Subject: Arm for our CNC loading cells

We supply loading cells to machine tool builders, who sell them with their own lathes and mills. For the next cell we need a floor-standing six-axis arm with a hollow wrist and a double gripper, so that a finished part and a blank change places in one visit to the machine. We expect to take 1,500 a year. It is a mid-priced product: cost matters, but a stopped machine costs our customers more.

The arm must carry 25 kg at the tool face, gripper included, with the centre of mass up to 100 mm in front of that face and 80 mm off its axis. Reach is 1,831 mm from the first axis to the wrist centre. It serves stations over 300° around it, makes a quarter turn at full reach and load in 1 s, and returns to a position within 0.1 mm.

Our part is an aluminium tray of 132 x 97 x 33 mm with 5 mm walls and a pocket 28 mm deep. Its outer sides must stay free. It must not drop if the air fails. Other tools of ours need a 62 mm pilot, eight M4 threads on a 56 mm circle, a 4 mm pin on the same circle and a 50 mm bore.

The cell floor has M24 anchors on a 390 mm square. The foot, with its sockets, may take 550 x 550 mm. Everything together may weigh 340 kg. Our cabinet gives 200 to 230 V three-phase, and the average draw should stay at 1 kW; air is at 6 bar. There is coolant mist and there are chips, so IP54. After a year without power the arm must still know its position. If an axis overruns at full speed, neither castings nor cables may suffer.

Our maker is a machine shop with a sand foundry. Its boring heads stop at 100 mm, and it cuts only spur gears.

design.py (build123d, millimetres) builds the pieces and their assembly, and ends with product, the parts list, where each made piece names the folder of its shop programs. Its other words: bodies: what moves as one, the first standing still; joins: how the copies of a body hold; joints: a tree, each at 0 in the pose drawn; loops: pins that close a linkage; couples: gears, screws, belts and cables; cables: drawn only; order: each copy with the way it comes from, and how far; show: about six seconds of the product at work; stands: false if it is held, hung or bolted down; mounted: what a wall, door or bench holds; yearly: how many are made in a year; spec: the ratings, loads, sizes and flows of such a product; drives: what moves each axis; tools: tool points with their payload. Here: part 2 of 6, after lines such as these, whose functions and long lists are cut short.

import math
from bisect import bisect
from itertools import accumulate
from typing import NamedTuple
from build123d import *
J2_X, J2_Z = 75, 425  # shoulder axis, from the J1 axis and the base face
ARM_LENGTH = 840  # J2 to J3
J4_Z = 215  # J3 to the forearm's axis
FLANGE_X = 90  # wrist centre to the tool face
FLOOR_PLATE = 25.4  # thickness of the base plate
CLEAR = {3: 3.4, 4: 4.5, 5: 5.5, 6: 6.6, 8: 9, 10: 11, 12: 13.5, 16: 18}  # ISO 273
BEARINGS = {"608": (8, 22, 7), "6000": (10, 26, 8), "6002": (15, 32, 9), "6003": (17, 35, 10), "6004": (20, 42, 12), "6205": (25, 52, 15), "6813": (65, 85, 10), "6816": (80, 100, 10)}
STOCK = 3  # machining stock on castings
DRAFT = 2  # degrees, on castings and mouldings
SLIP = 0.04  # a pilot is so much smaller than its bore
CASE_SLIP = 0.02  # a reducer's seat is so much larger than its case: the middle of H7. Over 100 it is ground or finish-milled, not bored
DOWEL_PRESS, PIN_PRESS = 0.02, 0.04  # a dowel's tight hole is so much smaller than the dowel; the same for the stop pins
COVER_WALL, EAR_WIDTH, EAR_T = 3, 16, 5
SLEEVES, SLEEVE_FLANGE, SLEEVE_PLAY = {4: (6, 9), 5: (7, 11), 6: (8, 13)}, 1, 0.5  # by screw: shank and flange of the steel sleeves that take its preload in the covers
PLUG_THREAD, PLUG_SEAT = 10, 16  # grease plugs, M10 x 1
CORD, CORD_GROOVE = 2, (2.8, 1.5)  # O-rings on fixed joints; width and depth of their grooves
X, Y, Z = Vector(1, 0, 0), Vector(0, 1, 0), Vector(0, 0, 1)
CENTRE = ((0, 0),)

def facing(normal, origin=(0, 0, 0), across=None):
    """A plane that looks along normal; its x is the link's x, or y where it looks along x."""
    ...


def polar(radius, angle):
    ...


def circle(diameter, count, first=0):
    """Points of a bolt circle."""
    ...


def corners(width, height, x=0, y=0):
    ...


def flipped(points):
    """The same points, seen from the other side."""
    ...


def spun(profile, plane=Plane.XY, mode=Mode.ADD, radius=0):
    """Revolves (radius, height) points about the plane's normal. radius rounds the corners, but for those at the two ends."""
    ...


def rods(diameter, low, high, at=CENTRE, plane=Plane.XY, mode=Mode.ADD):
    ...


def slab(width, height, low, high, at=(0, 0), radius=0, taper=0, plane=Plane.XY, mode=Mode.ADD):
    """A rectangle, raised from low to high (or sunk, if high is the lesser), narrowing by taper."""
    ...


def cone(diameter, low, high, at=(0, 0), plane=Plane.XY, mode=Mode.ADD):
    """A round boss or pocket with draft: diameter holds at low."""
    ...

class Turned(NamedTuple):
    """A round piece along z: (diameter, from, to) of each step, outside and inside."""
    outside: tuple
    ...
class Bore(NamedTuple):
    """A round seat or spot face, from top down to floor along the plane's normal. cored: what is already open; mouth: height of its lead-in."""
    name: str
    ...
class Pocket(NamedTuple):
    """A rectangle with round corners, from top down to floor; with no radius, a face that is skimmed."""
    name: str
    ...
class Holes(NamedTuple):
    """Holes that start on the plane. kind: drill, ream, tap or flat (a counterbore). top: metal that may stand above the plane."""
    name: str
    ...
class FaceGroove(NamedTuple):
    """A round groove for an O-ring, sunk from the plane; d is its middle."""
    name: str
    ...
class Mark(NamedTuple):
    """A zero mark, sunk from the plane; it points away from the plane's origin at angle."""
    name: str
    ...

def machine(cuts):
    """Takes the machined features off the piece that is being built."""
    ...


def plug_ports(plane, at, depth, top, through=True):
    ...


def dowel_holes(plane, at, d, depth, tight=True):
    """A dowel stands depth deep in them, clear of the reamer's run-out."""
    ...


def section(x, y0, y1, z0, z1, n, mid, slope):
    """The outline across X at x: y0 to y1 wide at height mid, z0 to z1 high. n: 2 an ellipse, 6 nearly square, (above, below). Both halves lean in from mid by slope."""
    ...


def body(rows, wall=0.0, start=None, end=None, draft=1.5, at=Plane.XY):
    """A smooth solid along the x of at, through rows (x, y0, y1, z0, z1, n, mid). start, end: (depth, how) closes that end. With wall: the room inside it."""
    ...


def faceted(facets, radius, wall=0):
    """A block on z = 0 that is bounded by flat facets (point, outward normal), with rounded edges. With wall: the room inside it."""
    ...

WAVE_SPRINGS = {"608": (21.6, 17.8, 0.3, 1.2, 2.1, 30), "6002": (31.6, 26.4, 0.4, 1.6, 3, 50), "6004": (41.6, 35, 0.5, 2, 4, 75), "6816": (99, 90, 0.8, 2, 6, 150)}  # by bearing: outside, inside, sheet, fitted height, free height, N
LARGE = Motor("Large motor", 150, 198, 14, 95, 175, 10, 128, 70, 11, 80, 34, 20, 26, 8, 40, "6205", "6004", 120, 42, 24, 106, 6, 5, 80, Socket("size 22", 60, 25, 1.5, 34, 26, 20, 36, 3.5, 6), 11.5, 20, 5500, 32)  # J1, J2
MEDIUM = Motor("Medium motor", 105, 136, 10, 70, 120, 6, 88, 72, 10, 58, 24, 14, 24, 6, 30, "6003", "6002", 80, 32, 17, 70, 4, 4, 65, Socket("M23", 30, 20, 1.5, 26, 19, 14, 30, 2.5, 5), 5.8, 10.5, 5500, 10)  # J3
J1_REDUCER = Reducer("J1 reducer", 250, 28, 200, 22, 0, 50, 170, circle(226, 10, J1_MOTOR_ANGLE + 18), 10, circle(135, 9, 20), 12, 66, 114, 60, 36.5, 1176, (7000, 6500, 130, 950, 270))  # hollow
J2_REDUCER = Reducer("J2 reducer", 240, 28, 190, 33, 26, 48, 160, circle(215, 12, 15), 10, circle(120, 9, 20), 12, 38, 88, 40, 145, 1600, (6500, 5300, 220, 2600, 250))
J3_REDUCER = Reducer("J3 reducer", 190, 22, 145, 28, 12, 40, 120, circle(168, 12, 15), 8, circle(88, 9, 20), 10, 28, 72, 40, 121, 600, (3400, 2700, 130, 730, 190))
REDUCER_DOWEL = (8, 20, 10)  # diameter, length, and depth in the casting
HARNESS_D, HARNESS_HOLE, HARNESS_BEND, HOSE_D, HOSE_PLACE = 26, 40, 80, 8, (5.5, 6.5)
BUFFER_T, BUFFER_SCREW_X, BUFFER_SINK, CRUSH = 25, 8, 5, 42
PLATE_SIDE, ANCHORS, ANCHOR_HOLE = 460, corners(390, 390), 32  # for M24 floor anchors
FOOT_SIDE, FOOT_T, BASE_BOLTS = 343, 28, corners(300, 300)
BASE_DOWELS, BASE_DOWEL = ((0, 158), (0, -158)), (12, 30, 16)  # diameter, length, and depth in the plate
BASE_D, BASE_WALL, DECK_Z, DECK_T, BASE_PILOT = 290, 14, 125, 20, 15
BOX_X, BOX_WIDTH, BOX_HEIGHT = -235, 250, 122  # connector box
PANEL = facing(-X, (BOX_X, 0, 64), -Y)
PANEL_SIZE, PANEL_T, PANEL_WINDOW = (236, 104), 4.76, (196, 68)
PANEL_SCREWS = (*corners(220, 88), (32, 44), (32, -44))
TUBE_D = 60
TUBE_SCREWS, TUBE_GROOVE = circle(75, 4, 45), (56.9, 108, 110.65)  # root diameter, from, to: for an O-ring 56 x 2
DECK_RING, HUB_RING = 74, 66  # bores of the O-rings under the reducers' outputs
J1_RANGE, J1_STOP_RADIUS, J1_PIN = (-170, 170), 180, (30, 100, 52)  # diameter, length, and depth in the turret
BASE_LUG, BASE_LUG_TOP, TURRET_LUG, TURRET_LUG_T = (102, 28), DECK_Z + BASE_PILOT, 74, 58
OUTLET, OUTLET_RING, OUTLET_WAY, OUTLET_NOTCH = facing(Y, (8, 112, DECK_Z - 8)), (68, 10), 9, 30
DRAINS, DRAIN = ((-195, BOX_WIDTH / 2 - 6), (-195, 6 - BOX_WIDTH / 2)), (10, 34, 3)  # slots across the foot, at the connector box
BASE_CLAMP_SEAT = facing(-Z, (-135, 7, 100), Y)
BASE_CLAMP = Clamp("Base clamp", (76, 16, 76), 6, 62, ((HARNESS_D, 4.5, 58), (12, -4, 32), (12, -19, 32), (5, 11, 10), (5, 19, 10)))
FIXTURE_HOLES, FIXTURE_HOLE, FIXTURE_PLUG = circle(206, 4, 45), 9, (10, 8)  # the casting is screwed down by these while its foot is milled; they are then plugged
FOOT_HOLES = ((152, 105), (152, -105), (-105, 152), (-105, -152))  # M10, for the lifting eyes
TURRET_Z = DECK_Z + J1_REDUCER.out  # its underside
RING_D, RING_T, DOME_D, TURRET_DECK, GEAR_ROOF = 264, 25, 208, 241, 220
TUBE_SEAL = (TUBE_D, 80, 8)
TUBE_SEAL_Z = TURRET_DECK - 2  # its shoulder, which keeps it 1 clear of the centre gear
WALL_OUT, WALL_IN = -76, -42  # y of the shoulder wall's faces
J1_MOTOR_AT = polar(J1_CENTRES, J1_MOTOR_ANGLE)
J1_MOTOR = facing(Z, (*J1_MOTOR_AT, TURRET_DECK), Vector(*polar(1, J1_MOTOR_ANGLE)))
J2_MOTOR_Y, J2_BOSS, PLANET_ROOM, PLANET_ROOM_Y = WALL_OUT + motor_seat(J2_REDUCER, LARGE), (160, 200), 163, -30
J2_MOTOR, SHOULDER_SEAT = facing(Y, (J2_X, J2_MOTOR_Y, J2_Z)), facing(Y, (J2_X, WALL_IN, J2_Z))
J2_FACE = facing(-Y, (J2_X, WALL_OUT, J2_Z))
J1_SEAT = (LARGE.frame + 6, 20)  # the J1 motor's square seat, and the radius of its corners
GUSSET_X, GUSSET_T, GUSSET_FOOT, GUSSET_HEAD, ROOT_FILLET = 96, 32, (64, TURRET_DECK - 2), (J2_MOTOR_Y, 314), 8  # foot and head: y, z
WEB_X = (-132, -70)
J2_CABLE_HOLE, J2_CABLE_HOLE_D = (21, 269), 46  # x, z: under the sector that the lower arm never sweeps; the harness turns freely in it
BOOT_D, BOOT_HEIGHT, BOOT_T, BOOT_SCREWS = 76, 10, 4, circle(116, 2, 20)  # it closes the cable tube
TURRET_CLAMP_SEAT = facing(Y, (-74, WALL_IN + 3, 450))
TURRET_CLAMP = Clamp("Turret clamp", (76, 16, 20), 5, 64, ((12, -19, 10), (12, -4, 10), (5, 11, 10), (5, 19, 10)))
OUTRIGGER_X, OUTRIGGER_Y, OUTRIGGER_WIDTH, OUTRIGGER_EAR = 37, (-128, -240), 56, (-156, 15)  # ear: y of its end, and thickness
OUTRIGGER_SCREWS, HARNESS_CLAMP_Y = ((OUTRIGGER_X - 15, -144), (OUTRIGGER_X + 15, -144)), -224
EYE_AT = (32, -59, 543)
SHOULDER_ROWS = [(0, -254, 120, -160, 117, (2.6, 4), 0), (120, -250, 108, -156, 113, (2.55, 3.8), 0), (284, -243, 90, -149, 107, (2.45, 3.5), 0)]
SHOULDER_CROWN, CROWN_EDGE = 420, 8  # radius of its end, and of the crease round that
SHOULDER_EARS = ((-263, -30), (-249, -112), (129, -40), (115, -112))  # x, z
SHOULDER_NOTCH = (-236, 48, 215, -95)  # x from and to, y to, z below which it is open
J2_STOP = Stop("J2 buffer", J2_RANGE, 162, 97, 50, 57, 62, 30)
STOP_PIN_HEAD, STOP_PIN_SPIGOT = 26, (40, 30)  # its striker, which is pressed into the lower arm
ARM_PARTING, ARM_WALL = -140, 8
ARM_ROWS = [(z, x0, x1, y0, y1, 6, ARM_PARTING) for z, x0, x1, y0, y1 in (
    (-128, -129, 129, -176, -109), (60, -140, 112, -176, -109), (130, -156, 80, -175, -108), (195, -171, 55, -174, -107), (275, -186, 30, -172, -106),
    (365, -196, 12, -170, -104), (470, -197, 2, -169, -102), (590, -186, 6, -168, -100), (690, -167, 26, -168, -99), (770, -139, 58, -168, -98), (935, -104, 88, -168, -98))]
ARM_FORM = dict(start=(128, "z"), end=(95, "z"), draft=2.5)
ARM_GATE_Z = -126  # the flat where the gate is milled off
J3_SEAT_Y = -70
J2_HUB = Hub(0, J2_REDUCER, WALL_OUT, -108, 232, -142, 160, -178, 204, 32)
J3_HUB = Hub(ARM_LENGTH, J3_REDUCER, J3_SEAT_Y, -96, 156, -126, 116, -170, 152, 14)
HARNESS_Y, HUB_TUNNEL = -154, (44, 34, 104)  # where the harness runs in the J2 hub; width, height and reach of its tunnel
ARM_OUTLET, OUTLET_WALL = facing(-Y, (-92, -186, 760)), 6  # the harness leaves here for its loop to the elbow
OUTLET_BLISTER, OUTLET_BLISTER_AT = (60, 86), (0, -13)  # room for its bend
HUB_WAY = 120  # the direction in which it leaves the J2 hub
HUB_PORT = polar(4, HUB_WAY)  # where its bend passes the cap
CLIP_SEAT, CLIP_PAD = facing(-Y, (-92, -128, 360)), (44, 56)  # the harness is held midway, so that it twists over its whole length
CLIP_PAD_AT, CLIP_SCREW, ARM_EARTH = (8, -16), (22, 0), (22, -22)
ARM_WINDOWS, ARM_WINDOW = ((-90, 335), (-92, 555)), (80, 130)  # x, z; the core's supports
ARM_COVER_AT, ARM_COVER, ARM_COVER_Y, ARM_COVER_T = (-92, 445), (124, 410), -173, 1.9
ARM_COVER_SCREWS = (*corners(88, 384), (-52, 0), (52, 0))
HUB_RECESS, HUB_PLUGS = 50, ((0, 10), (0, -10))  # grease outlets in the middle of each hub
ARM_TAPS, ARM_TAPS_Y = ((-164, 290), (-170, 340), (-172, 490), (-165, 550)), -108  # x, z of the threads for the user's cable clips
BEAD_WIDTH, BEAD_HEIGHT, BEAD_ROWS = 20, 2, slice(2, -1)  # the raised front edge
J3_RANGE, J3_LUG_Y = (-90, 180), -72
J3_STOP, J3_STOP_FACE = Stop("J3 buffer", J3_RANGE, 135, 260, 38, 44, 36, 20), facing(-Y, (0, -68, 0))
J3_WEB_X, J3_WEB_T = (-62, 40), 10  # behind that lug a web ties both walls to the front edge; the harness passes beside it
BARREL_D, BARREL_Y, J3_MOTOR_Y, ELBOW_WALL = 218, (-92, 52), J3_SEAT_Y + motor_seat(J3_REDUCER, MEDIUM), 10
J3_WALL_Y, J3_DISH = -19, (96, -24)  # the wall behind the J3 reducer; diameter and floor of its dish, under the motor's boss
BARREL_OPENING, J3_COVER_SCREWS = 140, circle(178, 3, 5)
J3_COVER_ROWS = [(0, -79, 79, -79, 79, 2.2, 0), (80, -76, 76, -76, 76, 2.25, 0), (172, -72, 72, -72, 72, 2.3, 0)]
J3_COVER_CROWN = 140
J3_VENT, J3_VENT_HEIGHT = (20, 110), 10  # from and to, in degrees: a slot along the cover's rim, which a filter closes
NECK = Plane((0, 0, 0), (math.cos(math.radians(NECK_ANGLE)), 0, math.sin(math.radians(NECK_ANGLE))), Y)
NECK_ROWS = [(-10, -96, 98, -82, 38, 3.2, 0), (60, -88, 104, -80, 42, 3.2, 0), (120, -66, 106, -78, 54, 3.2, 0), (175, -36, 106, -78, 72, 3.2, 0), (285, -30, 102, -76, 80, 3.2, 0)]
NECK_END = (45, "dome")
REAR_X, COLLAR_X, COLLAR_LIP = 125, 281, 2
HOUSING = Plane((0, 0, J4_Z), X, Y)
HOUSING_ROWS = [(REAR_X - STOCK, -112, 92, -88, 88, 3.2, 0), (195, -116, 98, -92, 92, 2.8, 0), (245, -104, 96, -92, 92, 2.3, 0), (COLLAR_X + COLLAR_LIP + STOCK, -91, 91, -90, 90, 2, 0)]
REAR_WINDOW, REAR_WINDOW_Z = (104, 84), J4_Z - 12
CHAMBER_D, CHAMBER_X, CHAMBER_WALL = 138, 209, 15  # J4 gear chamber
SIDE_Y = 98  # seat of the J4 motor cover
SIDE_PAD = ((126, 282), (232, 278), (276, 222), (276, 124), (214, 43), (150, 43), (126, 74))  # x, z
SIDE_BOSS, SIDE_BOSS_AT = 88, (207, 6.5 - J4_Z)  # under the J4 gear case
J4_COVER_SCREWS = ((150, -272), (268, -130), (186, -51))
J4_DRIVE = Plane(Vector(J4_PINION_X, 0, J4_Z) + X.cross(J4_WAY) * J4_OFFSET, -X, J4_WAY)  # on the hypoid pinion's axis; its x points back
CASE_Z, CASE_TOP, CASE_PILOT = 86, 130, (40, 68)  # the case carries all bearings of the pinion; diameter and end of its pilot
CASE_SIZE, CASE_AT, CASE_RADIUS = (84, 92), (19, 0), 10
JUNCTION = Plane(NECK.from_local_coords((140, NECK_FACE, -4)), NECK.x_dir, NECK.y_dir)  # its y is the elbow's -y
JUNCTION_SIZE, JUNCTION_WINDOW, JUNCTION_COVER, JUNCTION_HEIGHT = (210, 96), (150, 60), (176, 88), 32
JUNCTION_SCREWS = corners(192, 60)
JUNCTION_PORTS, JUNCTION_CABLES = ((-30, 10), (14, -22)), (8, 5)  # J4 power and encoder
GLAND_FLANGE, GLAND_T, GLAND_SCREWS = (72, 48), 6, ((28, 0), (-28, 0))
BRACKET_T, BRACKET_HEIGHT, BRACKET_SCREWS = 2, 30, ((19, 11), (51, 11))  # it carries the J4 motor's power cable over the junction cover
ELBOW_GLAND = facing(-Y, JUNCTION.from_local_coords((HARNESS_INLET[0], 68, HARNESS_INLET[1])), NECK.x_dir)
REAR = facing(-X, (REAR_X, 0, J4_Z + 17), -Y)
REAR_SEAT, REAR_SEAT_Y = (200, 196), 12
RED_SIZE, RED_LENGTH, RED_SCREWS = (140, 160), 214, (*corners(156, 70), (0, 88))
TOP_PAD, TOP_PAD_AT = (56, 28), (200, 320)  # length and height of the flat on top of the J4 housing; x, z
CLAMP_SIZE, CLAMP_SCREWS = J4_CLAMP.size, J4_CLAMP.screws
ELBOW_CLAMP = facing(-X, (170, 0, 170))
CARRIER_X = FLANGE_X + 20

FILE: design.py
ADAPTER = Turned(((102, FLANGE_X - 3, CARRIER_X), (70 - SLIP, CARRIER_X, CARRIER_X + 3)), ((62, FLANGE_X - 3, FLANGE_X), (46, FLANGE_X, CARRIER_X + 3)))
CARRIER_LENGTH, CARRIER_WIDTH, CARRIER_WAIST, WEDGE = 112, 104, 100, 16  # waist: between the grippers' backs; wedge: each leans forward
CARRIER_CHAMFER, CARRIER_SCREWS, CARRIER_ROOM = 22, corners(80, 28), 56
# A screw in one bevel closes the thread for a blow-off nozzle's holder.
CARRIER_BEVEL = facing(X + Y, (CARRIER_X + CARRIER_LENGTH - CARRIER_CHAMFER / 2, (CARRIER_WIDTH - CARRIER_CHAMFER) / 2, 0), Z)
GRIPPER_X = CARRIER_X + 58
GRIPPER_SEATS = tuple(Plane((GRIPPER_X, 0, side * CARRIER_WAIST / 2), (*polar(1, WEDGE)[:1], 0, -side * polar(1, WEDGE)[1]), (polar(1, WEDGE)[1], 0, side * polar(1, WEDGE)[0])) for side in (1, -1))
GRIPPER_D, GRIPPER_Z, GRIPPER_SCREWS = (118, 132), (30, 64), circle(92, 3)
JAW_ANGLES, JAW_TOP, JAW_SCREWS = (60, 180, 300), 66, ((37.5, 0), (63, 0))
PISTON_STROKE, PISTON_LEFT, JAW_STROKE = 10, 2, 10  # left: stroke that remains when the fingers grip
HOLDING_VALVE, HOLDING_THREAD = (30, 16), (12, 1.5, 6)  # on each gripper's back
RAIL, RAIL_WIDTH, RAIL_T, RAIL_THREADS = (16, 94), 24, 18, (25, 50, 78)
RAIL_SINK = 6


class Flared(Turned):
    """Its third step rises from the second on a cone."""

    def contour(self, steps, side):
        (foot, _, z), (shank, _, _) = steps[1:3]
        points = super().contour(steps, side)
        return [*(p for p in points if p[1] < z - self.edge - 0.1), (foot / 2, z), (shank / 2, z + foot - shank), *(p for p in points if p[1] > z)]


FINGER_THREAD, FINGER_FLATS, FINGER_SHOULDER = 12, 24, 80
FINGER = Flared(((FINGER_THREAD, -17, 0), (28, 0, 16), (20, 16, FINGER_SHOULDER), (12, FINGER_SHOULDER, FINGER_SHOULDER + 10)), edge=0.8)
FINGER_RELIEF = (9.4, -3.15, 0)  # diameter, from, to
WORK_SIZE, WORK_WALL = (132, 97, 33), 5

# ---------------------------------------------------------------- Base plate and base
def base_plate_cuts():
    top = Plane.XY.offset(FLOOR_PLATE)
    return [Holes("threads for the base", top, BASE_BOLTS, "tap", 16, FLOOR_PLATE, True), Holes("dowels", top, BASE_DOWELS, "ream", BASE_DOWEL[0] - DOWEL_PRESS, FLOOR_PLATE, True)]


def floor_plate():
    with BuildSketch() as outline:
        RectangleRounded(PLATE_SIDE, PLATE_SIDE, 30)
        with Locations(*ANCHORS):
            Circle(ANCHOR_HOLE / 2, mode=Mode.SUBTRACT)
    return outline.sketch


def make_base_plate():
    with BuildPart() as plate:
        extrude(floor_plate(), FLOOR_PLATE)
        machine(base_plate_cuts())
    return plate.part


BOX_LENGTH = STOCK + 1 - BOX_X - 60
BASE_LUG_AT = (BOX_X + 3 + BASE_LUG[0] / 2, 0)


def base_skin():
    with BuildPart() as base:
        slab(FOOT_SIDE, FOOT_SIDE, -STOCK, FOOT_T + 2, radius=22, taper=DRAFT)
        spun([(0, 0), (BASE_D / 2, 0), (BASE_D / 2 - 7, DECK_Z - 12), (BASE_D / 2 - 20, DECK_Z + 2), (106, DECK_Z + 4), (100, DECK_Z + BASE_PILOT + STOCK), (0, DECK_Z + BASE_PILOT + STOCK)], radius=8)
        fillet(base.edges(Select.NEW), 8)
        slab(BOX_LENGTH, BOX_WIDTH + 4, -STOCK, BOX_HEIGHT, at=(-60 - BOX_LENGTH / 2, 0), radius=12, taper=1)
        fillet(base.edges(Select.NEW), 5)
        slab(OUTLET_NOTCH + 2, 50, DECK_Z + 10, OUTLET.origin.Z - OUTLET_NOTCH / 2, at=(OUTLET.origin.X, OUTLET.origin.Y + 26), radius=6, taper=DRAFT, mode=Mode.SUBTRACT)
        slab(*BASE_LUG, BOX_HEIGHT - 12, BASE_LUG_TOP + STOCK, at=BASE_LUG_AT, radius=6, taper=DRAFT)
        cone(J1_REDUCER.output - 8, DECK_Z + 20, DECK_Z + STOCK, mode=Mode.SUBTRACT)  # the reducer's seat, as cast
    return base.part


def base_room():
    """The core: the dome, the connector box and the cable way."""
    inside, low, length = BASE_D / 2 - BASE_WALL, -STOCK - 1, BOX_LENGTH - 48
    with BuildPart() as room:
        spun([(0, low), (inside, low), (inside - 6, DECK_Z - 20), (inside - 14, DECK_Z - 12), (90, DECK_Z - 12), (84, DECK_Z - DECK_T - STOCK), (27, DECK_Z - DECK_T - STOCK), (26, DECK_Z + 25), (0, DECK_Z + 25)], radius=4)
        slab(length, BOX_WIDTH - 2 * BASE_WALL, low, BOX_HEIGHT - 16, at=(-90 - length / 2, 0), radius=10, taper=1)
        slab(BASE_CLAMP.size[0] + 2, BASE_CLAMP.size[1] + 4, -20, STOCK, radius=5, taper=DRAFT, plane=BASE_CLAMP_SEAT, mode=Mode.SUBTRACT)
        slab(OUTLET_NOTCH + 24, 58, DECK_Z, OUTLET.origin.Z - OUTLET_NOTCH / 2 - 10, at=(OUTLET.origin.X, OUTLET.origin.Y), radius=6, taper=DRAFT, mode=Mode.SUBTRACT)  # under the grease outlet
    return room.part


def base_jig_holes():
    return [Holes("holes for the fixture", facing(-Z, (0, 0, DECK_Z - 12)), FIXTURE_HOLES, "drill", FIXTURE_HOLE, 12 + BASE_PILOT + STOCK, True)]


def base_cuts():
    top, under = Plane.XY, facing(-Z)
    return [
        Pocket("foot", under, 430, 370, STOCK + 1, 0, at=((-35, 0),)),
        Bore("seat of the screws and the tube", under, 164, DECK_T + STOCK + 1 - DECK_Z, DECK_T - DECK_Z, cored=48),
        Holes("base bolts", under, BASE_BOLTS, "drill", CLEAR[16], FOOT_T + 2, True),
        Holes("lifting eyes", under, FOOT_HOLES, "tap", 10, FOOT_T + 2, True),
        dowel_holes(under, BASE_DOWELS, BASE_DOWEL[0], BASE_DOWEL[1] - BASE_DOWEL[2], tight=False),
        Bore("cable tube's bore", under, TUBE_D, DECK_T - DECK_Z, -DECK_Z - STOCK - 1, cored=48, mouth=DECK_T - DECK_Z),
        Holes("cable tube's screws", under.offset(DECK_T - DECK_Z), TUBE_SCREWS, "tap", 5, 11),
        Pocket("cable clamp's seat", BASE_CLAMP_SEAT, BASE_CLAMP.size[0] + 10, BASE_CLAMP.size[1] + 10, STOCK + 1, 0, radius=8),
        Holes("cable clamp's screws", BASE_CLAMP_SEAT, BASE_CLAMP.screws, "tap", BASE_CLAMP.screw, 15.5),
        Pocket("drains", under, *DRAIN[:2], 0, -DRAIN[2], radius=4.5, at=DRAINS),
        Bore("pilot's rim", top, 216, DECK_Z + BASE_PILOT + STOCK + 1, DECK_Z + BASE_PILOT, cored=156),
        Bore("J1 reducer's seat", top, J1_REDUCER.output + SLIP, DECK_Z + BASE_PILOT, DECK_Z, cored=48, mouth=DECK_Z + BASE_PILOT),
        FaceGroove("O-ring's groove", top.offset(DECK_Z), DECK_RING + CORD, *CORD_GROOVE),
        Bore("grease ring", top, OUTLET_RING[0], DECK_Z, DECK_Z - OUTLET_RING[1], cored=48),
        Holes("screws into the J1 reducer", top.offset(DECK_Z), J1_REDUCER.out_holes, "drill", CLEAR[12], DECK_T, True),
        dowel_holes(top.offset(DECK_Z), J1_REDUCER.out_pin, *REDUCER_DOWEL[::2]),
        Bore("seats of the base bolts", top, 32, FOOT_T + 3, FOOT_T, at=BASE_BOLTS),
        Pocket("stop lug's top", top, BASE_LUG[0] + 4, BASE_LUG[1] + 4, BASE_LUG_TOP + STOCK + 1, BASE_LUG_TOP, radius=10, at=(BASE_LUG_AT,)),
        Mark("zero mark", top.offset(BASE_LUG_TOP), 180, RING_D / 2, RING_D / 2 + 18),
        Pocket("connector plate's seat", PANEL, 280, 150, STOCK + 2, 0),
        Pocket("window", PANEL, *PANEL_WINDOW, 0, -20, radius=10),
        Holes("connector plate's screws", PANEL, PANEL_SCREWS, "tap", 5, 9),
        *plug_ports(OUTLET, CENTRE, 10, STOCK + 1, False),
        Holes("grease way from the J1 reducer", OUTLET, CENTRE, "drill", OUTLET_WAY, OUTLET.origin.Y - TUBE_D / 2 - 2, True),
    ]


def make_base():
    with BuildPart() as base:
        add(base_skin())
        add(base_room(), mode=Mode.SUBTRACT)
        machine(base_jig_holes() + base_cuts())
    return base.part


# ---------------------------------------------------------------- Turret
SHOULDER = Plane((J2_X, WALL_IN, J2_Z), Y, Z)  # the cover's rows run along its x; its y is the turret's -x


def shoulder_rows():
    return [(y, -x1, -x0, z0, z1, n, mid) for y, x0, x1, z0, z1, n, mid in SHOULDER_ROWS]


def turret_foot():
    with BuildPart() as foot:
        low = TURRET_Z - STOCK
        spun([(0, low), (RING_D / 2, low), (RING_D / 2 - 1, TURRET_Z + RING_T - 4), (RING_D / 2 - 6, TURRET_Z + RING_T), (DOME_D / 2 + 5, TURRET_Z + RING_T + 2), (DOME_D / 2 + 1, TURRET_Z + RING_T + 7), (DOME_D / 2, TURRET_DECK - 6), (DOME_D / 2 - 6, TURRET_DECK), (0, TURRET_DECK)], radius=4)
        cone(LARGE.corner + 10, low, TURRET_DECK, at=J1_MOTOR_AT)  # J1 motor's boss
        slab(J1_SEAT[0] - 2, J1_SEAT[0] - 2, -1, STOCK, radius=J1_SEAT[1] + 2, taper=DRAFT, plane=J1_MOTOR)
        slab(WEB_X[1] - WEB_X[0], 88, low, TURRET_DECK, at=(sum(WEB_X) / 2, WALL_OUT + 36), radius=10, taper=1)
        slab(OUTRIGGER_WIDTH + 2, 60, low, TURRET_Z + OUTRIGGER_EAR[1], at=(OUTRIGGER_X, OUTRIGGER_EAR[0] + 30), radius=12, taper=DRAFT)
        slab(130, TURRET_LUG, low, TURRET_Z + TURRET_LUG_T, at=(J1_STOP_RADIUS + TURRET_LUG / 2 - 65, 0), radius=TURRET_LUG / 2 - 3, taper=DRAFT)  # lug of the J1 stop
    return foot.part


def turret_room():
    """The core: the J1 gear chamber and the cable way."""
    low, step, roof = TURRET_Z - STOCK - 1, TURRET_Z + J1_REDUCER.back, GEAR_ROOF - STOCK
    with BuildPart() as room:
        spun([(0, low), (97, low), (96, step - 2), (92, step + 2), (91, roof), (33.5, roof), (32.5, TURRET_DECK + 15), (0, TURRET_DECK + 15)], radius=3)
    return room.part


def turret_gusset():
    with BuildPart() as gusset:
        with BuildSketch(Plane.YZ.offset(GUSSET_X)):
            Polygon((WALL_IN - 5, TURRET_Z + 15), (GUSSET_FOOT[0] + 2, TURRET_Z + 15), GUSSET_FOOT, GUSSET_HEAD, (GUSSET_HEAD[0], GUSSET_HEAD[1] + 35), (WALL_IN - 5, GUSSET_HEAD[1] + 35), align=None)
        extrude(amount=GUSSET_T, both=True)
        slab(GUSSET_T, 300, TURRET_Z, J2_Z, at=(GUSSET_X, 0), taper=1, mode=Mode.INTERSECT)
    return gusset.part


def turret_wall():
    """The wall that carries the J2 reducer: the shoulder cover's outline on a braced stem, with a pocket behind the joint and a boss for the motor."""
    outer, foot = J2_FACE, TURRET_Z + 12 - J2_Z
    thick, room, face = WALL_IN - WALL_OUT, PLANET_ROOM_Y - WALL_OUT, J2_MOTOR_Y + STOCK - WALL_OUT
    seats = J2_STOP.seats(outer)
    (rear_in, rear_out), (front_out, front_in) = ([tuple(outer.to_local_coords(seat.from_local_coords((-STOCK, side * (J2_STOP.width / 2 + 6)))))[:2] for side in (1, -1)] for seat in seats)
    with BuildPart() as wall:
        extrude(Face(SHOULDER * section(*shoulder_rows()[0], 0)), thick, dir=-Y)
        with BuildSketch(outer):
            Polygon(SHOULDER_EARS[1], (WEB_X[0] + 10 - J2_X, TURRET_DECK - J2_Z), (WEB_X[0] + 10 - J2_X, foot), (25, foot), (70, -188), SHOULDER_EARS[3], align=None)
            with Locations(*SHOULDER_EARS):
                Circle(EAR_WIDTH / 2 + 5)
        extrude(amount=-thick)
        rods(J2_REDUCER.od + 4, -thick + 0.5, STOCK, plane=outer)
        with BuildSketch(outer.offset(-1)):  # the J2 stop's lug
            Polygon(rear_in, rear_out, (rear_out[0], foot), (front_out[0], foot), front_out, front_in, (-40, -120), align=None)
            Circle(J2_REDUCER.od / 2 + 6, mode=Mode.SUBTRACT)
        extrude(amount=BUFFER_T + 1)
        for seat in seats:
            slab(J2_STOP.length + 2, J2_STOP.width, -1, STOCK, at=(-J2_STOP.length / 2, 0), radius=5, plane=seat)
        slab(76, 76, -20, -thick - 1, at=(-178, -32), radius=12, plane=outer, mode=Mode.SUBTRACT)
        slab(TURRET_CLAMP.size[0] + 2, TURRET_CLAMP.size[1] + 4, -4, STOCK, radius=5, plane=TURRET_CLAMP_SEAT)
        rods(J2_REDUCER.spigot + 22, -room - 10, -thick, plane=outer)
        slab(*J2_BOSS, -room, -face, radius=60, plane=outer)
        add(turret_gusset())
        for d, depth in ((J2_REDUCER.spigot, J2_REDUCER.back + 2 - STOCK), (PLANET_ROOM, room - STOCK), (LARGE.spigot + 40, face - 18), (LARGE.spigot, face)):
            rods(d - 2 * STOCK, -depth, STOCK, plane=outer, mode=Mode.SUBTRACT)
    return wall.part


def turret_skin():
    with BuildPart() as skin:
        add(turret_foot())
        add(turret_wall())
        corner = skin.vertices().sort_by_distance((GUSSET_X - GUSSET_T / 2, WALL_IN, TURRET_DECK))[0]  # where wall, gusset and deck meet
        fillet([e for e in skin.edges() if corner in e.vertices()], ROOT_FILLET)
        rods(BOOT_D + 2, TURRET_DECK, TURRET_DECK + ROOT_FILLET + 4, mode=Mode.SUBTRACT)
    return skin.part


def turret_casting():
    with BuildPart() as turret:
        add(turret_skin())
        add(turret_room(), mode=Mode.SUBTRACT)
    return turret.part


J1_PLUG, J2_PLUGS = (polar(74, 48),), ((0, 87), (0, -87))
J1_OPEN_HOLES = tuple(J1_REDUCER.case_holes[k] for k in (3, 7))  # where nothing stands on the ring
J1_PIN_AT = ((J1_STOP_RADIUS, 0),)


def turret_cuts():
    under, top, outer = facing(-Z), Plane.XY, J2_FACE
    thick, seat, spring = WALL_IN - WALL_OUT, -TURRET_Z - J1_REDUCER.back - 1, -GEAR_ROOF - BEARINGS["6816"][2] - WAVE_SPRINGS["6816"][3]
    ports = J2_MOTOR.offset(-0.5)
    return [
        Pocket("underside", under, 420, 364, STOCK + 1 - TURRET_Z, -TURRET_Z, at=((13, -17),)),
        Bore("J1 reducer's seat", under, J1_REDUCER.spigot + CASE_SLIP, -TURRET_Z, seat, cored=180, mouth=-TURRET_Z),
        Bore("gear chamber", under, 190, seat, -GEAR_ROOF, cored=62),
        Bore("centre gear's bearing and spring", under, BEARINGS["6816"][1], -GEAR_ROOF, spring, cored=62, mouth=-GEAR_ROOF),
        Bore("cable tube's seal", under, TUBE_SEAL[1], spring, -TUBE_SEAL_Z, cored=62, mouth=spring),
        Bore("seal's shoulder", under, TUBE_SEAL[1] - 8, -TUBE_SEAL_Z, -TURRET_DECK - STOCK - 1, cored=62),
        Holes("J1 reducer's screws, blind", under.offset(-TURRET_Z), flipped([at for at in J1_REDUCER.case_holes if at not in J1_OPEN_HOLES]), "tap", 10, 16),
        Holes("J1 reducer's screws, through the ring", under.offset(-TURRET_Z), flipped(J1_OPEN_HOLES), "tap", 10, RING_T + 4, True),
        Holes("outrigger's screws", under.offset(-TURRET_Z), flipped(OUTRIGGER_SCREWS), "tap", 8, OUTRIGGER_EAR[1], True),
        dowel_holes(under.offset(-TURRET_Z), flipped(J1_REDUCER.case_pin), *REDUCER_DOWEL[::2]),
        Bore("J1 stop pin", under.offset(-TURRET_Z), J1_PIN[0] - PIN_PRESS, 0, -J1_PIN[2], mouth=0, at=J1_PIN_AT),
        Holes("hole to drive it out", under.offset(-TURRET_Z - J1_PIN[2]), J1_PIN_AT, "drill", FIXTURE_HOLE, TURRET_LUG_T - J1_PIN[2], True),
        Mark("J1 zero mark", under.offset(-TURRET_Z), 180, J1_REDUCER.od / 2 + 2, RING_D / 2 + 8),
        Pocket("J1 motor's seat", J1_MOTOR, J1_SEAT[0], J1_SEAT[0], STOCK + 1, 0, radius=J1_SEAT[1]),
        Bore("J1 motor's pilot", J1_MOTOR, LARGE.spigot, 0, -6, mouth=0),
        Bore("pinion's room", J1_MOTOR, 60, -6, -44),
        Holes("J1 motor's screws", J1_MOTOR, LARGE.mounts, "tap", LARGE.screw, 14),
        *plug_ports(top.offset(TURRET_DECK - 1), J1_PLUG, TURRET_DECK - 1 - GEAR_ROOF, 1),
        Holes("cable boot's screws", top.offset(TURRET_DECK), BOOT_SCREWS, "tap", 5, 10),
        Holes("eye bolt's seat", top.offset(EYE_AT[2]), (EYE_AT[:2],), "flat", 26, 0, top=9),
        Holes("eye bolt", top.offset(EYE_AT[2]), (EYE_AT[:2],), "tap", 10, 20),
        Bore("J2 reducer's face", outer, J2_REDUCER.od + 8, STOCK + 1, 0, cored=180),
        Bore("J2 reducer's seat", outer, J2_REDUCER.spigot + CASE_SLIP, 0, -J2_REDUCER.back - 2, cored=PLANET_ROOM - 10, mouth=0),
        Bore("planets' room", outer, PLANET_ROOM, -J2_REDUCER.back - 2, WALL_OUT - PLANET_ROOM_Y, cored=120),
        Holes("J2 reducer's screws", outer, J2_REDUCER.case_holes, "tap", 10, 22),
        dowel_holes(outer, flipped(J2_REDUCER.case_pin), *REDUCER_DOWEL[::2]),
        *J2_STOP.cuts(outer),
        Mark("J2 zero mark", outer, 150, J2_REDUCER.od / 2 + 2, J2_REDUCER.od / 2 + 14),
        Holes("shoulder cover's screws", outer, SHOULDER_EARS, "tap", 6, thick, True),
        Bore("harness", outer, J2_CABLE_HOLE_D, BUFFER_T + 1, -thick - ROOT_FILLET, at=((J2_CABLE_HOLE[0] - J2_X, J2_CABLE_HOLE[1] - J2_Z),)),
        Bore("J2 motor's seat", J2_MOTOR, LARGE.corner + 22, STOCK + 1, 0, cored=84),
        Bore("J2 motor's pilot", J2_MOTOR, LARGE.spigot, 0, -16, cored=84, mouth=0),
        Holes("J2 motor's screws", J2_MOTOR, LARGE.mounts, "tap", LARGE.screw, 14),
        *plug_ports(ports, J2_PLUGS, 10, 0.5, False),
        Holes("grease ways to the J2 reducer", ports, J2_PLUGS, "drill", 7, J2_MOTOR_Y - WALL_OUT - J2_REDUCER.back - 2.5, True),
        Pocket("cable clamp's seat", TURRET_CLAMP_SEAT, TURRET_CLAMP.size[0] + 6, TURRET_CLAMP.size[1] + 10, STOCK + 1, 0, radius=6),
        Holes("cable clamp's screws", TURRET_CLAMP_SEAT, TURRET_CLAMP.screws, "tap", TURRET_CLAMP.screw, 11.5),
    ]


def make_turret():
    with BuildPart() as turret:
        add(turret_casting())
        machine(turret_cuts())
    return turret.part


# ---------------------------------------------------------------- Covers: the rim lies on z = 0
UPRIGHT = Plane((0, 0, 0), Z, -Y)  # rows run along z; their y is the cover's -x, their z its -y


class Shell(NamedTuple):
    """A moulding: its outer form, the room inside, and what is left open through its wall."""
    outer: Part
    room: Part
    openings: tuple = ()


def ears(points, reach=18):
    """Screw ears on the rim, each tied back toward the cover's middle."""
    x0, y0 = (sum(p[i] for p in points) / len(points) for i in (0, 1))
    with BuildSketch() as tabs:
        for x, y in points:
            with Locations(Location((x, y), math.degrees(math.atan2(y0 - y, x0 - x)))):
                with Locations((reach / 2, 0)):
                    SlotCenterToCenter(reach, EAR_WIDTH)
    extrude(tabs.sketch, EAR_T, dir=Z, taper=DRAFT)


def pins(diameter, at, low=-1, high=EAR_T + 1):
    return tuple(Pos(x, y, low) * Solid.make_cylinder(diameter / 2, high - low) for x, y in at)


def sleeve_holes(screw, at):
    return pins(SLEEVES[screw][0] + SLEEVE_PLAY, at)


def moulding(shell):
    with BuildPart() as cover:
        add(shell.outer)
        add(shell.room, mode=Mode.SUBTRACT)
        add(list(shell.openings), mode=Mode.SUBTRACT)
    return cover.part


def crowned(rows, crown, wall=0):
    """A barrel that ends in a shallow dome of radius crown, with a crease round it. With wall: the room inside it."""
    end, y0, y1, z0, z1 = rows[-1][:5]
    with BuildPart() as barrel:
        add(body(rows, wall, draft=0, at=UPRIGHT))
        with Locations(UPRIGHT.from_local_coords((end - crown, (y0 + y1) / 2, (z0 + z1) / 2))):
            Sphere(crown - wall, rotation=(0, 90, 0), mode=Mode.INTERSECT)
        fillet(barrel.faces().filter_by(GeomType.SPHERE).sort_by(Axis.Z)[-1].edges(), CROWN_EDGE - wall)
    return barrel.part


def domed(rows, crown, screws, screw):
    with BuildPart() as outer:
        add(crowned(rows, crown))
        ears(screws)
    return Shell(outer.part, crowned(rows, crown, COVER_WALL), sleeve_holes(screw, screws))


def shoulder_shell():
    """Over the J1 and J2 motors; the J1 motor and the harness come up through its notch."""
    shell = domed(shoulder_rows(), SHOULDER_CROWN, flipped(SHOULDER_EARS), 6)
    x0, x1, reach, low = SHOULDER_NOTCH
    with BuildPart() as notch:
        slab(x1 - x0, 120, -1, reach, at=((x0 + x1) / 2, 60 - low), taper=1)
    return shell._replace(openings=(*shell.openings, notch.part))


def make_shoulder_cover():
    return moulding(shoulder_shell())


def j3_vent():
    with BuildPart() as vent:
        with BuildSketch(Plane.XY.offset(-1)):
            Polygon(polar(60, J3_VENT[0]), *(polar(140, angle) for angle in J3_VENT), polar(60, J3_VENT[1]), align=None)
        extrude(amount=J3_VENT_HEIGHT + 1, taper=1)
    return vent.part


def j3_shell():
    shell = domed(J3_COVER_ROWS, J3_COVER_CROWN, J3_COVER_SCREWS, 5)
    return shell._replace(openings=(*shell.openings, j3_vent()))


def make_vent_filter():
    with BuildPart() as strip:
        add(crowned(J3_COVER_ROWS, J3_COVER_CROWN))
        add(j3_vent(), mode=Mode.INTERSECT)
        add(crowned(J3_COVER_ROWS, J3_COVER_CROWN, COVER_WALL), mode=Mode.SUBTRACT)
    return strip.part


def make_j3_motor_cover():
    return moulding(j3_shell())


J4_COVER_FACETS = (  # a point on each, and the way it looks
    ((260, 0, 0), (1, 0, 0.08)), ((130, 0, 0), (-1, 0, 0.17)), ((0, -59, 0), (0, 1, 0.035)), ((0, -264, 0), (0, -1, 0.15)),
    ((260, -116, 0), (0.82, 0.57, 0.05)), ((260, -224, 0), (0.74, -0.67, 0.08)), ((130, -90, 0), (-0.7, 0.7, 0.12)),
    ((0, -257, 42), (0, -0.66, 0.75)), ((0, -92, 150), (0, 0.545, 0.84)))
J4_COVER_PORTS, PORT_D = ((198, 81), (198, 116)), 16  # x and height of the holes in its bottom, for the power and encoder cables


def j4_cover_cuts():
    return [Holes("cable holes", facing(Y, (0, -57, 0)), flipped(J4_COVER_PORTS), "drill", PORT_D, 12, True)]


def j4_shell():
    with BuildPart() as outer:
        add(faceted(J4_COVER_FACETS, 5))
        ears(J4_COVER_SCREWS, 10)
    return Shell(outer.part, faceted(J4_COVER_FACETS, 5, COVER_WALL), sleeve_holes(4, J4_COVER_SCREWS))


def make_j4_motor_cover():
    with BuildPart() as cover:
        add(moulding(j4_shell()))
        machine(j4_cover_cuts())
    return cover.part


def boxed(size, height, end, radius, screws, screw, openings=()):
    lean = math.tan(math.radians(DRAFT))
    facets = [((x * size[0] / 2, y * size[1] / 2, 0), (x, y, lean)) for x, y in ((1, 0), (-1, 0), (0, 1), (0, -1))] + [((0, 0, height), end)]
    with BuildPart() as outer:
        add(faceted(facets, radius))
        ears(screws, 10)
    return Shell(outer.part, faceted(facets, radius, COVER_WALL), (*sleeve_holes(screw, screws), *openings))


def red_shell():
    """Behind the elbow, over the gripper valves and the cables' bend into the J4 bore."""
    return boxed(RED_SIZE, RED_LENGTH, (0, 0.2, 1), 10, RED_SCREWS, 4)


def make_valve_cover():
    return moulding(red_shell())


def junction_shell():
    """Under the J4 collar, over the harness's connector block; the J4 motor's cables leave through it."""
    ports = pins(PORT_D, JUNCTION_PORTS, 10, 40) + pins(CLEAR[4], BRACKET_SCREWS, 10, 40)
    return boxed(JUNCTION_COVER, JUNCTION_HEIGHT, (0, 0, 1), 10, JUNCTION_SCREWS, 4, ports)


def make_junction_cover():
    return moulding(junction_shell())


def hub_screws(hub):
    return circle(hub.cap - 14, 4, 45)

def hub_shell(hub):
    """A shallow dome with a screw flange; at J2 the harness comes in through it along the joint's axis"""
    r, h, w = hub.opening / 2 + 6, hub.crown, COVER_WALL
    with BuildPart() as outer:
        spun([(0, 0), (hub.cap / 2, 0), (hub.cap / 2 - 0.1, w), (r, w), (r - 6, h - 6), (r - 30, h), (0, h)])
        fillet([e for e in outer.edges().filter_by(GeomType.CIRCLE) if e.center().Z > h - 7], 11)
    with BuildPart() as room:
        spun([(0, -1), (r - 1.5, -1), (r - 8.4, h - 8.5), (r - 30.4, h - w), (0, h - w)])
        fillet([e for e in room.edges().filter_by(GeomType.CIRCLE) if e.center().Z > h - 10], 11 - w)
    return Shell(outer.part, room.part, sleeve_holes(4, hub_screws(hub)) + pins(HARNESS_HOLE, [HUB_PORT] * (hub is J2_HUB), h - 6, h + 1))


def make_j2_hub_cap():
    return moulding(hub_shell(J2_HUB))


def make_j3_hub_cap():
    return moulding(hub_shell(J3_HUB))


# ---------------------------------------------------------------- Lower arm
ALONG_ARM = Plane((0, 0, 0), Z, Y)
ARM_OUTSIDE, ARM_INSIDE = facing(-Y), facing(Y)  # the inside's y is the arm's -z
STOP_PIN_SEAT = facing(Y, (polar(J2_STOP.radius, J2_STOP.angle)[0], J2_HUB.face + 2, polar(J2_STOP.radius, J2_STOP.angle)[1]))


def arm_bead():
    """The raised front edge of the inner side."""
    rows = [(z, x1 - 6 - BEAD_WIDTH, x1 - 6, y1 - 22, y1 - 2.5 + BEAD_HEIGHT, 2.5, y1 - 13) for z, _, x1, _, y1, *_ in ARM_ROWS[BEAD_ROWS]]
    first, last = ((z + way * BEAD_WIDTH, *rest) for (z, *rest), way in ((rows[0], -1), (rows[-1], 1)))  # its round ends lie beyond these rows
    return body([first, *rows[1:-1], last], start=(BEAD_WIDTH, "dome"), end=(BEAD_WIDTH, "dome"), at=ALONG_ARM)


def arm_skin():
    with BuildPart() as skin:
        add(body(ARM_ROWS, at=ALONG_ARM, **ARM_FORM))
        for hub in (J2_HUB, J3_HUB):
            cone(hub.boss, ARM_PARTING + 5, hub.face + STOCK, at=(0, -hub.z), plane=ARM_INSIDE)
            fillet(skin.edges(Select.NEW), 3)
            cone(hub.cap + 6, 5 - ARM_PARTING, STOCK - hub.rim, at=(0, hub.z), plane=ARM_OUTSIDE)
            fillet(skin.edges(Select.NEW), 3)
            cone(hub.reducer.output - 2 * STOCK, hub.face + STOCK + 1, hub.seat - hub.reducer.out + STOCK, at=(0, -hub.z), plane=ARM_INSIDE, mode=Mode.SUBTRACT)
            cone(HUB_RECESS, hub.face, hub.seat - hub.reducer.out - 1, at=(0, -hub.z), plane=ARM_INSIDE, mode=Mode.SUBTRACT)
        cone(J2_STOP.striker + 4, -10, STOCK, plane=STOP_PIN_SEAT)
        add(arm_bead())
        cone(J3_STOP.striker, -112, J3_LUG_Y, at=polar(J3_STOP.radius, -J3_STOP.angle), plane=facing(Y, (0, 0, ARM_LENGTH)))
        fillet(skin.edges(Select.NEW), 3)
        slab(*OUTLET_BLISTER, -26, STOCK, at=OUTLET_BLISTER_AT, radius=OUTLET_BLISTER[0] / 2 - 2, taper=DRAFT, plane=ARM_OUTLET)
        fillet(skin.edges(Select.NEW), 3)
        slab(ARM_COVER[0] + 4, ARM_COVER[1] + 4, 155, STOCK - ARM_COVER_Y, at=ARM_COVER_AT, radius=30, taper=DRAFT, plane=ARM_OUTSIDE)
    return skin.part


def arm_room():
    """The core: it leaves thick floors under the reducers' screws, and two ribs along the inner wall"""
    with BuildPart() as room:
        add(body(ARM_ROWS, ARM_WALL, at=ALONG_ARM, **ARM_FORM))
        for hub in (J2_HUB, J3_HUB):
            cone(hub.reducer.output + 22, -90, hub.floor - STOCK, at=(0, -hub.z), plane=ARM_INSIDE, mode=Mode.SUBTRACT)
            rods(hub.opening, STOCK - hub.floor + 0.5, 200, ((0, hub.z),), ARM_OUTSIDE)
            rods(HUB_RECESS, -hub.floor - 1, 200, ((0, hub.z),), ARM_OUTSIDE)
        cone(STOP_PIN_SPIGOT[0] + 28, 10, -STOP_PIN_SPIGOT[1] - 2, plane=STOP_PIN_SEAT, mode=Mode.SUBTRACT)
        for side in (1, -1):  # two webs tie the stop pin's boss to the outer wall
            slab(48, 10, 0, -70, at=(0, side * (STOP_PIN_SPIGOT[0] / 2 + 7)), radius=4, taper=1, plane=STOP_PIN_SEAT, mode=Mode.SUBTRACT)
        web_at = sum(J3_WEB_X) / 2, -ARM_LENGTH - polar(J3_STOP.radius, J3_STOP.angle)[1]
        slab(J3_WEB_X[1] - J3_WEB_X[0], J3_WEB_T, J3_HUB.face, J3_HUB.rim, at=web_at, radius=4, taper=1, plane=ARM_INSIDE, mode=Mode.SUBTRACT)
        cone(STOP_PIN_SPIGOT[0] - 2 * STOCK, -STOP_PIN_SPIGOT[1] - 4, STOCK + 10, plane=STOP_PIN_SEAT)
        rods(18, -126, -95, flipped(ARM_TAPS), ARM_INSIDE, Mode.SUBTRACT)
        slab(*HUB_TUNNEL[1::-1], J2_HUB.opening / 2 - 14, HUB_TUNNEL[2], radius=8, plane=Plane((0, HARNESS_Y, 0), Y, Vector(math.cos(math.radians(HUB_WAY)), 0, math.sin(math.radians(HUB_WAY)))))
        slab(OUTLET_BLISTER[0] - 2 * ARM_WALL, OUTLET_BLISTER[1] - 2 * ARM_WALL, -36, -OUTLET_WALL, at=OUTLET_BLISTER_AT, radius=HARNESS_HOLE / 2, plane=ARM_OUTLET)
        rods(HARNESS_HOLE - 2 * STOCK, -OUTLET_WALL - 1, 14, plane=ARM_OUTLET)
        for x in (-130, -55):
            slab(7, 440, 90, 122, at=(x, ARM_COVER_AT[1]), radius=3, plane=ARM_OUTSIDE, mode=Mode.SUBTRACT)
        slab(*CLIP_PAD, -35, STOCK, at=CLIP_PAD_AT, radius=6, plane=CLIP_SEAT, mode=Mode.SUBTRACT)
        for at in ARM_WINDOWS:
            slab(*ARM_WINDOW, 150, 200, at=at, radius=30, plane=ARM_OUTSIDE)
    return room.part


def hub_recess(hub):
    return facing(-Y, (0, hub.floor + 1, hub.z))


def arm_jig_holes():
    return [Holes("grease outlets", hub_recess(hub), HUB_PLUGS, "tap", PLUG_THREAD, hub.seat - hub.reducer.out - hub.floor - 2, True, pitch=1) for hub in (J2_HUB, J3_HUB)]


def arm_cuts():
    cuts = []
    for hub in (J2_HUB, J3_HUB):
        name, output = hub.reducer.name, hub.seat - hub.reducer.out
        inside, outside = facing(Y, (0, 0, hub.z)), facing(-Y, (0, 0, hub.z))
        cuts += [
            Bore(f"face at the {name}", inside, hub.boss + 4, hub.face + STOCK + 1, hub.face, cored=hub.reducer.output - 10),
            Bore(f"{name}'s seat", inside, hub.reducer.output + SLIP, hub.face, output, cored=HUB_RECESS - 3, mouth=hub.face),
            Holes(f"{name}'s screws", inside.offset(output), hub.reducer.out_holes, "drill", CLEAR[hub.reducer.out_screw], output - hub.floor + STOCK, True),
            dowel_holes(inside.offset(output), hub.reducer.out_pin, *REDUCER_DOWEL[::2]),
            FaceGroove("O-ring's groove", inside.offset(output), HUB_RING + CORD, *CORD_GROOVE),
            Bore("cap's seat", outside, hub.cap + 10, STOCK + 1 - hub.rim, -hub.rim, cored=hub.opening - 4),
            Bore("seat of the screws' heads", outside, hub.opening - 4, STOCK + 1 - hub.floor, -hub.floor, cored=HUB_RECESS - 3),
            Holes("cap's screws", outside.offset(-hub.rim), hub_screws(hub), "tap", 4, 7),
        ]
    cover = facing(-Y, (ARM_COVER_AT[0], ARM_COVER_Y, ARM_COVER_AT[1]))
    return [
        *cuts,
        Bore("stop pin's seat", STOP_PIN_SEAT, J2_STOP.striker + 8, STOCK + 1, 0),
        Bore("stop pin", STOP_PIN_SEAT, STOP_PIN_SPIGOT[0] - PIN_PRESS, 0, -STOP_PIN_SPIGOT[1] - 3, cored=30, mouth=0),
        Pocket("gate's stub", ARM_INSIDE.offset(ARM_PARTING), 60, 26, 22, -22, radius=10, at=((0, 13 - ARM_GATE_Z),)),
        Pocket("cable cover's seat", cover, ARM_COVER[0] + 10, ARM_COVER[1] + 10, STOCK + 1, 0),
        Holes("cable cover's screws", cover, ARM_COVER_SCREWS, "tap", 4, 7.5),
        Pocket("clip's seat", CLIP_SEAT, CLIP_PAD[0] + 4, CLIP_PAD[1] + 4, STOCK + 1, 0, radius=8, at=(CLIP_PAD_AT,)),
        Holes("clip's screw and earth", CLIP_SEAT, (CLIP_SCREW, ARM_EARTH), "tap", 5, 11),
        Pocket("grommet's seat", ARM_OUTLET, OUTLET_BLISTER[0] + 4, OUTLET_BLISTER[1] + 4, STOCK + 1, 0, radius=OUTLET_BLISTER[0] / 2, at=(OUTLET_BLISTER_AT,)),
        Bore("harness", ARM_OUTLET, HARNESS_HOLE, 0, -OUTLET_WALL - 1, cored=HARNESS_HOLE - 2 * STOCK),
        Holes("user's threads, seats", ARM_INSIDE.offset(ARM_TAPS_Y), flipped(ARM_TAPS), "flat", 11, 0, top=8),
        Holes("user's threads", ARM_INSIDE.offset(ARM_TAPS_Y), flipped(ARM_TAPS), "tap", 6, 10),
        Mark("J2 zero mark", ARM_INSIDE.offset(J2_HUB.face), 210, J2_HUB.boss / 2 - 4, J2_HUB.boss / 2 + 8, 3),
        Mark("J3 zero mark", facing(-Y, (0, J3_HUB.rim, ARM_LENGTH)), 90, J3_HUB.cap / 2 + 2, J3_HUB.cap / 2 + 10, 3),
    ]


def make_lower_arm():
    with BuildPart() as arm:
        add(arm_skin())
        add(arm_room(), mode=Mode.SUBTRACT)
        machine(arm_jig_holes() + arm_cuts())
    return arm.part


# ---------------------------------------------------------------- Elbow housing
ACROSS = facing(Y)  # its y is the elbow's -z
ALONG_J4 = facing(X, (0, 0, J4_Z))


def elbow_skin():
    r, seats = BARREL_D / 2, J3_STOP.seats(J3_STOP_FACE)
    with BuildPart() as skin:
        spun([(0, BARREL_Y[0] - STOCK), (r - 3, BARREL_Y[0] - STOCK), (r, 0), (r - 2, BARREL_Y[1] - 14), (r - 9, BARREL_Y[1] + STOCK), (0, BARREL_Y[1] + STOCK)], ACROSS)
        add(body(NECK_ROWS, end=NECK_END, at=NECK))
        fillet(skin.edges(Select.NEW), 6)
        add(body(HOUSING_ROWS, at=HOUSING))
        fillet(skin.edges(Select.NEW), 14)
        with BuildSketch(ACROSS.offset(-0.5)) as pad:  # under the J4 motor cover
            Polygon(*flipped(SIDE_PAD), align=None)
            fillet(pad.vertices(), 14)
        extrude(amount=SIDE_Y + STOCK + 0.5, dir=Y, taper=1.2)
        slab(CASE_SIZE[0] - 10, 50, SIDE_Y, SIDE_Y + 14, at=SIDE_BOSS_AT, radius=8, taper=DRAFT, plane=ACROSS)
        slab(JUNCTION_SIZE[0], JUNCTION_SIZE[1], -45, STOCK, radius=14, plane=JUNCTION)
        slab(GLAND_FLANGE[0] + 4, GLAND_FLANGE[1] + 4, -40, STOCK, radius=GLAND_FLANGE[1] / 2, taper=DRAFT, plane=ELBOW_GLAND)
        with BuildSketch(facing(-Y, (0, -0.5, 0))) as lug:  # of the J3 stop
            Polygon(*(tuple(seat.from_local_coords((-2 * STOCK, side * (J3_STOP.width / 2 + 6))))[::2] for seat in seats for side in (1, -1)), align=None)
            fillet(lug.vertices(), 6)
        extrude(amount=J3_STOP_FACE.origin.length + BUFFER_T - 0.5, dir=-Y, taper=1.5)
        for seat in seats:
            slab(J3_STOP.length, J3_STOP.width + 4, 1 + seat.origin.Y, STOCK, at=(6 - J3_STOP.length / 2, 0), radius=8, taper=1.5, plane=seat)
        for side in (1, -1):
            slab(*TOP_PAD, 0, 45, at=(TOP_PAD_AT[0], -side * TOP_PAD_AT[1]), radius=6, taper=DRAFT, plane=facing(side * Y))
        cone(J3_REDUCER.od - 4, BARREL_Y[0] - STOCK - 1, J3_SEAT_Y - STOCK, plane=ACROSS, mode=Mode.SUBTRACT)
        cone(J3_REDUCER.spigot - 2 * STOCK, J3_SEAT_Y - STOCK - 1, J3_SEAT_Y + J3_REDUCER.back - 1, plane=ACROSS, mode=Mode.SUBTRACT)
        cone(J3_DISH[0], J3_SEAT_Y, J3_DISH[1], plane=ACROSS, mode=Mode.SUBTRACT)
    return skin.part


def elbow_room():
    """One core for the motor's room in the barrel, the neck and the J4 housing's rear, and for the J4 gear chamber"""
    with BuildPart() as rear:
        add(body(HOUSING_ROWS, ELBOW_WALL, at=HOUSING))
        slab(300, 300, REAR_X + 11, CHAMBER_X - CHAMBER_WALL - 0.5, plane=ALONG_J4, mode=Mode.INTERSECT)
    with BuildPart() as room:
        add(body(NECK_ROWS, ELBOW_WALL, end=NECK_END, at=NECK))
        add(rear.part)
        rods(CHAMBER_D + 28, CHAMBER_X - CHAMBER_WALL, COLLAR_X + 10, plane=ALONG_J4, mode=Mode.SUBTRACT)  # wall of the gear chamber
        slab(CASE_SIZE[0] + 16, CASE_SIZE[1] + 16, CASE_Z - 20, 200, at=CASE_AT, radius=12, plane=J4_DRIVE, mode=Mode.SUBTRACT)
        slab(JUNCTION_SIZE[0] + 10, JUNCTION_SIZE[1] + 10, -13, 10, plane=JUNCTION, mode=Mode.SUBTRACT)
        rods(BARREL_D - 8, -100, J3_WALL_Y, plane=ACROSS, mode=Mode.SUBTRACT)  # wall between J3 reducer and motor
        rods(BARREL_D - 8, BARREL_Y[1] - 12, 100, plane=ACROSS, mode=Mode.SUBTRACT)
        for seat in J3_STOP.seats(J3_STOP_FACE):
            slab(J3_STOP.length + 24, J3_STOP.width + 14, -18, 40, at=(-J3_STOP.length / 2 - 4, 0), radius=8, plane=seat, mode=Mode.SUBTRACT)
        slab(GLAND_FLANGE[0] + 4, GLAND_FLANGE[1] + 4, -20, 20, radius=GLAND_FLANGE[1] / 2, plane=ELBOW_GLAND, mode=Mode.SUBTRACT)
        rods(CLAMP_SIZE[1], -40, STOCK, CLAMP_SCREWS, ELBOW_CLAMP, Mode.SUBTRACT)
        slab(REAR_SEAT[0], 24, 30, -10, at=(0, REAR_SEAT_Y - REAR_SEAT[1] / 2 + 3), plane=REAR, mode=Mode.SUBTRACT)  # wall under the lower edge of the valve cover's seat
        rods(BARREL_D - 2 * ELBOW_WALL - 6, J3_WALL_Y, BARREL_Y[1] - 12, plane=ACROSS)
        cone(MEDIUM.corner + 2, J3_WALL_Y - 1, J3_MOTOR_Y + STOCK, plane=ACROSS, mode=Mode.SUBTRACT)  # J3 motor's boss
        rods(BARREL_OPENING, 0, BARREL_Y[1] + 10, plane=ACROSS)
        cone(MEDIUM.spigot - 2 * STOCK, J3_MOTOR_Y + STOCK + 1, J3_SEAT_Y - 5, plane=ACROSS)
        slab(*JUNCTION_WINDOW, -30, 10, radius=20, plane=JUNCTION)
        slab(*REAR_WINDOW, REAR_X - 10, REAR_X + 20, at=(0, REAR_WINDOW_Z - J4_Z), radius=22, plane=ALONG_J4)
        rods(74, CHAMBER_X - CHAMBER_WALL - 5, CHAMBER_X + 5, plane=ALONG_J4)
        rods(CHAMBER_D - 2 * STOCK, CHAMBER_X + STOCK, COLLAR_X + 40, plane=ALONG_J4)
    return room.part


J4_PLUGS, J3_PLUG = ((250, J4_Z + 26), (250, J4_Z - 26)), ((-157, 35),)
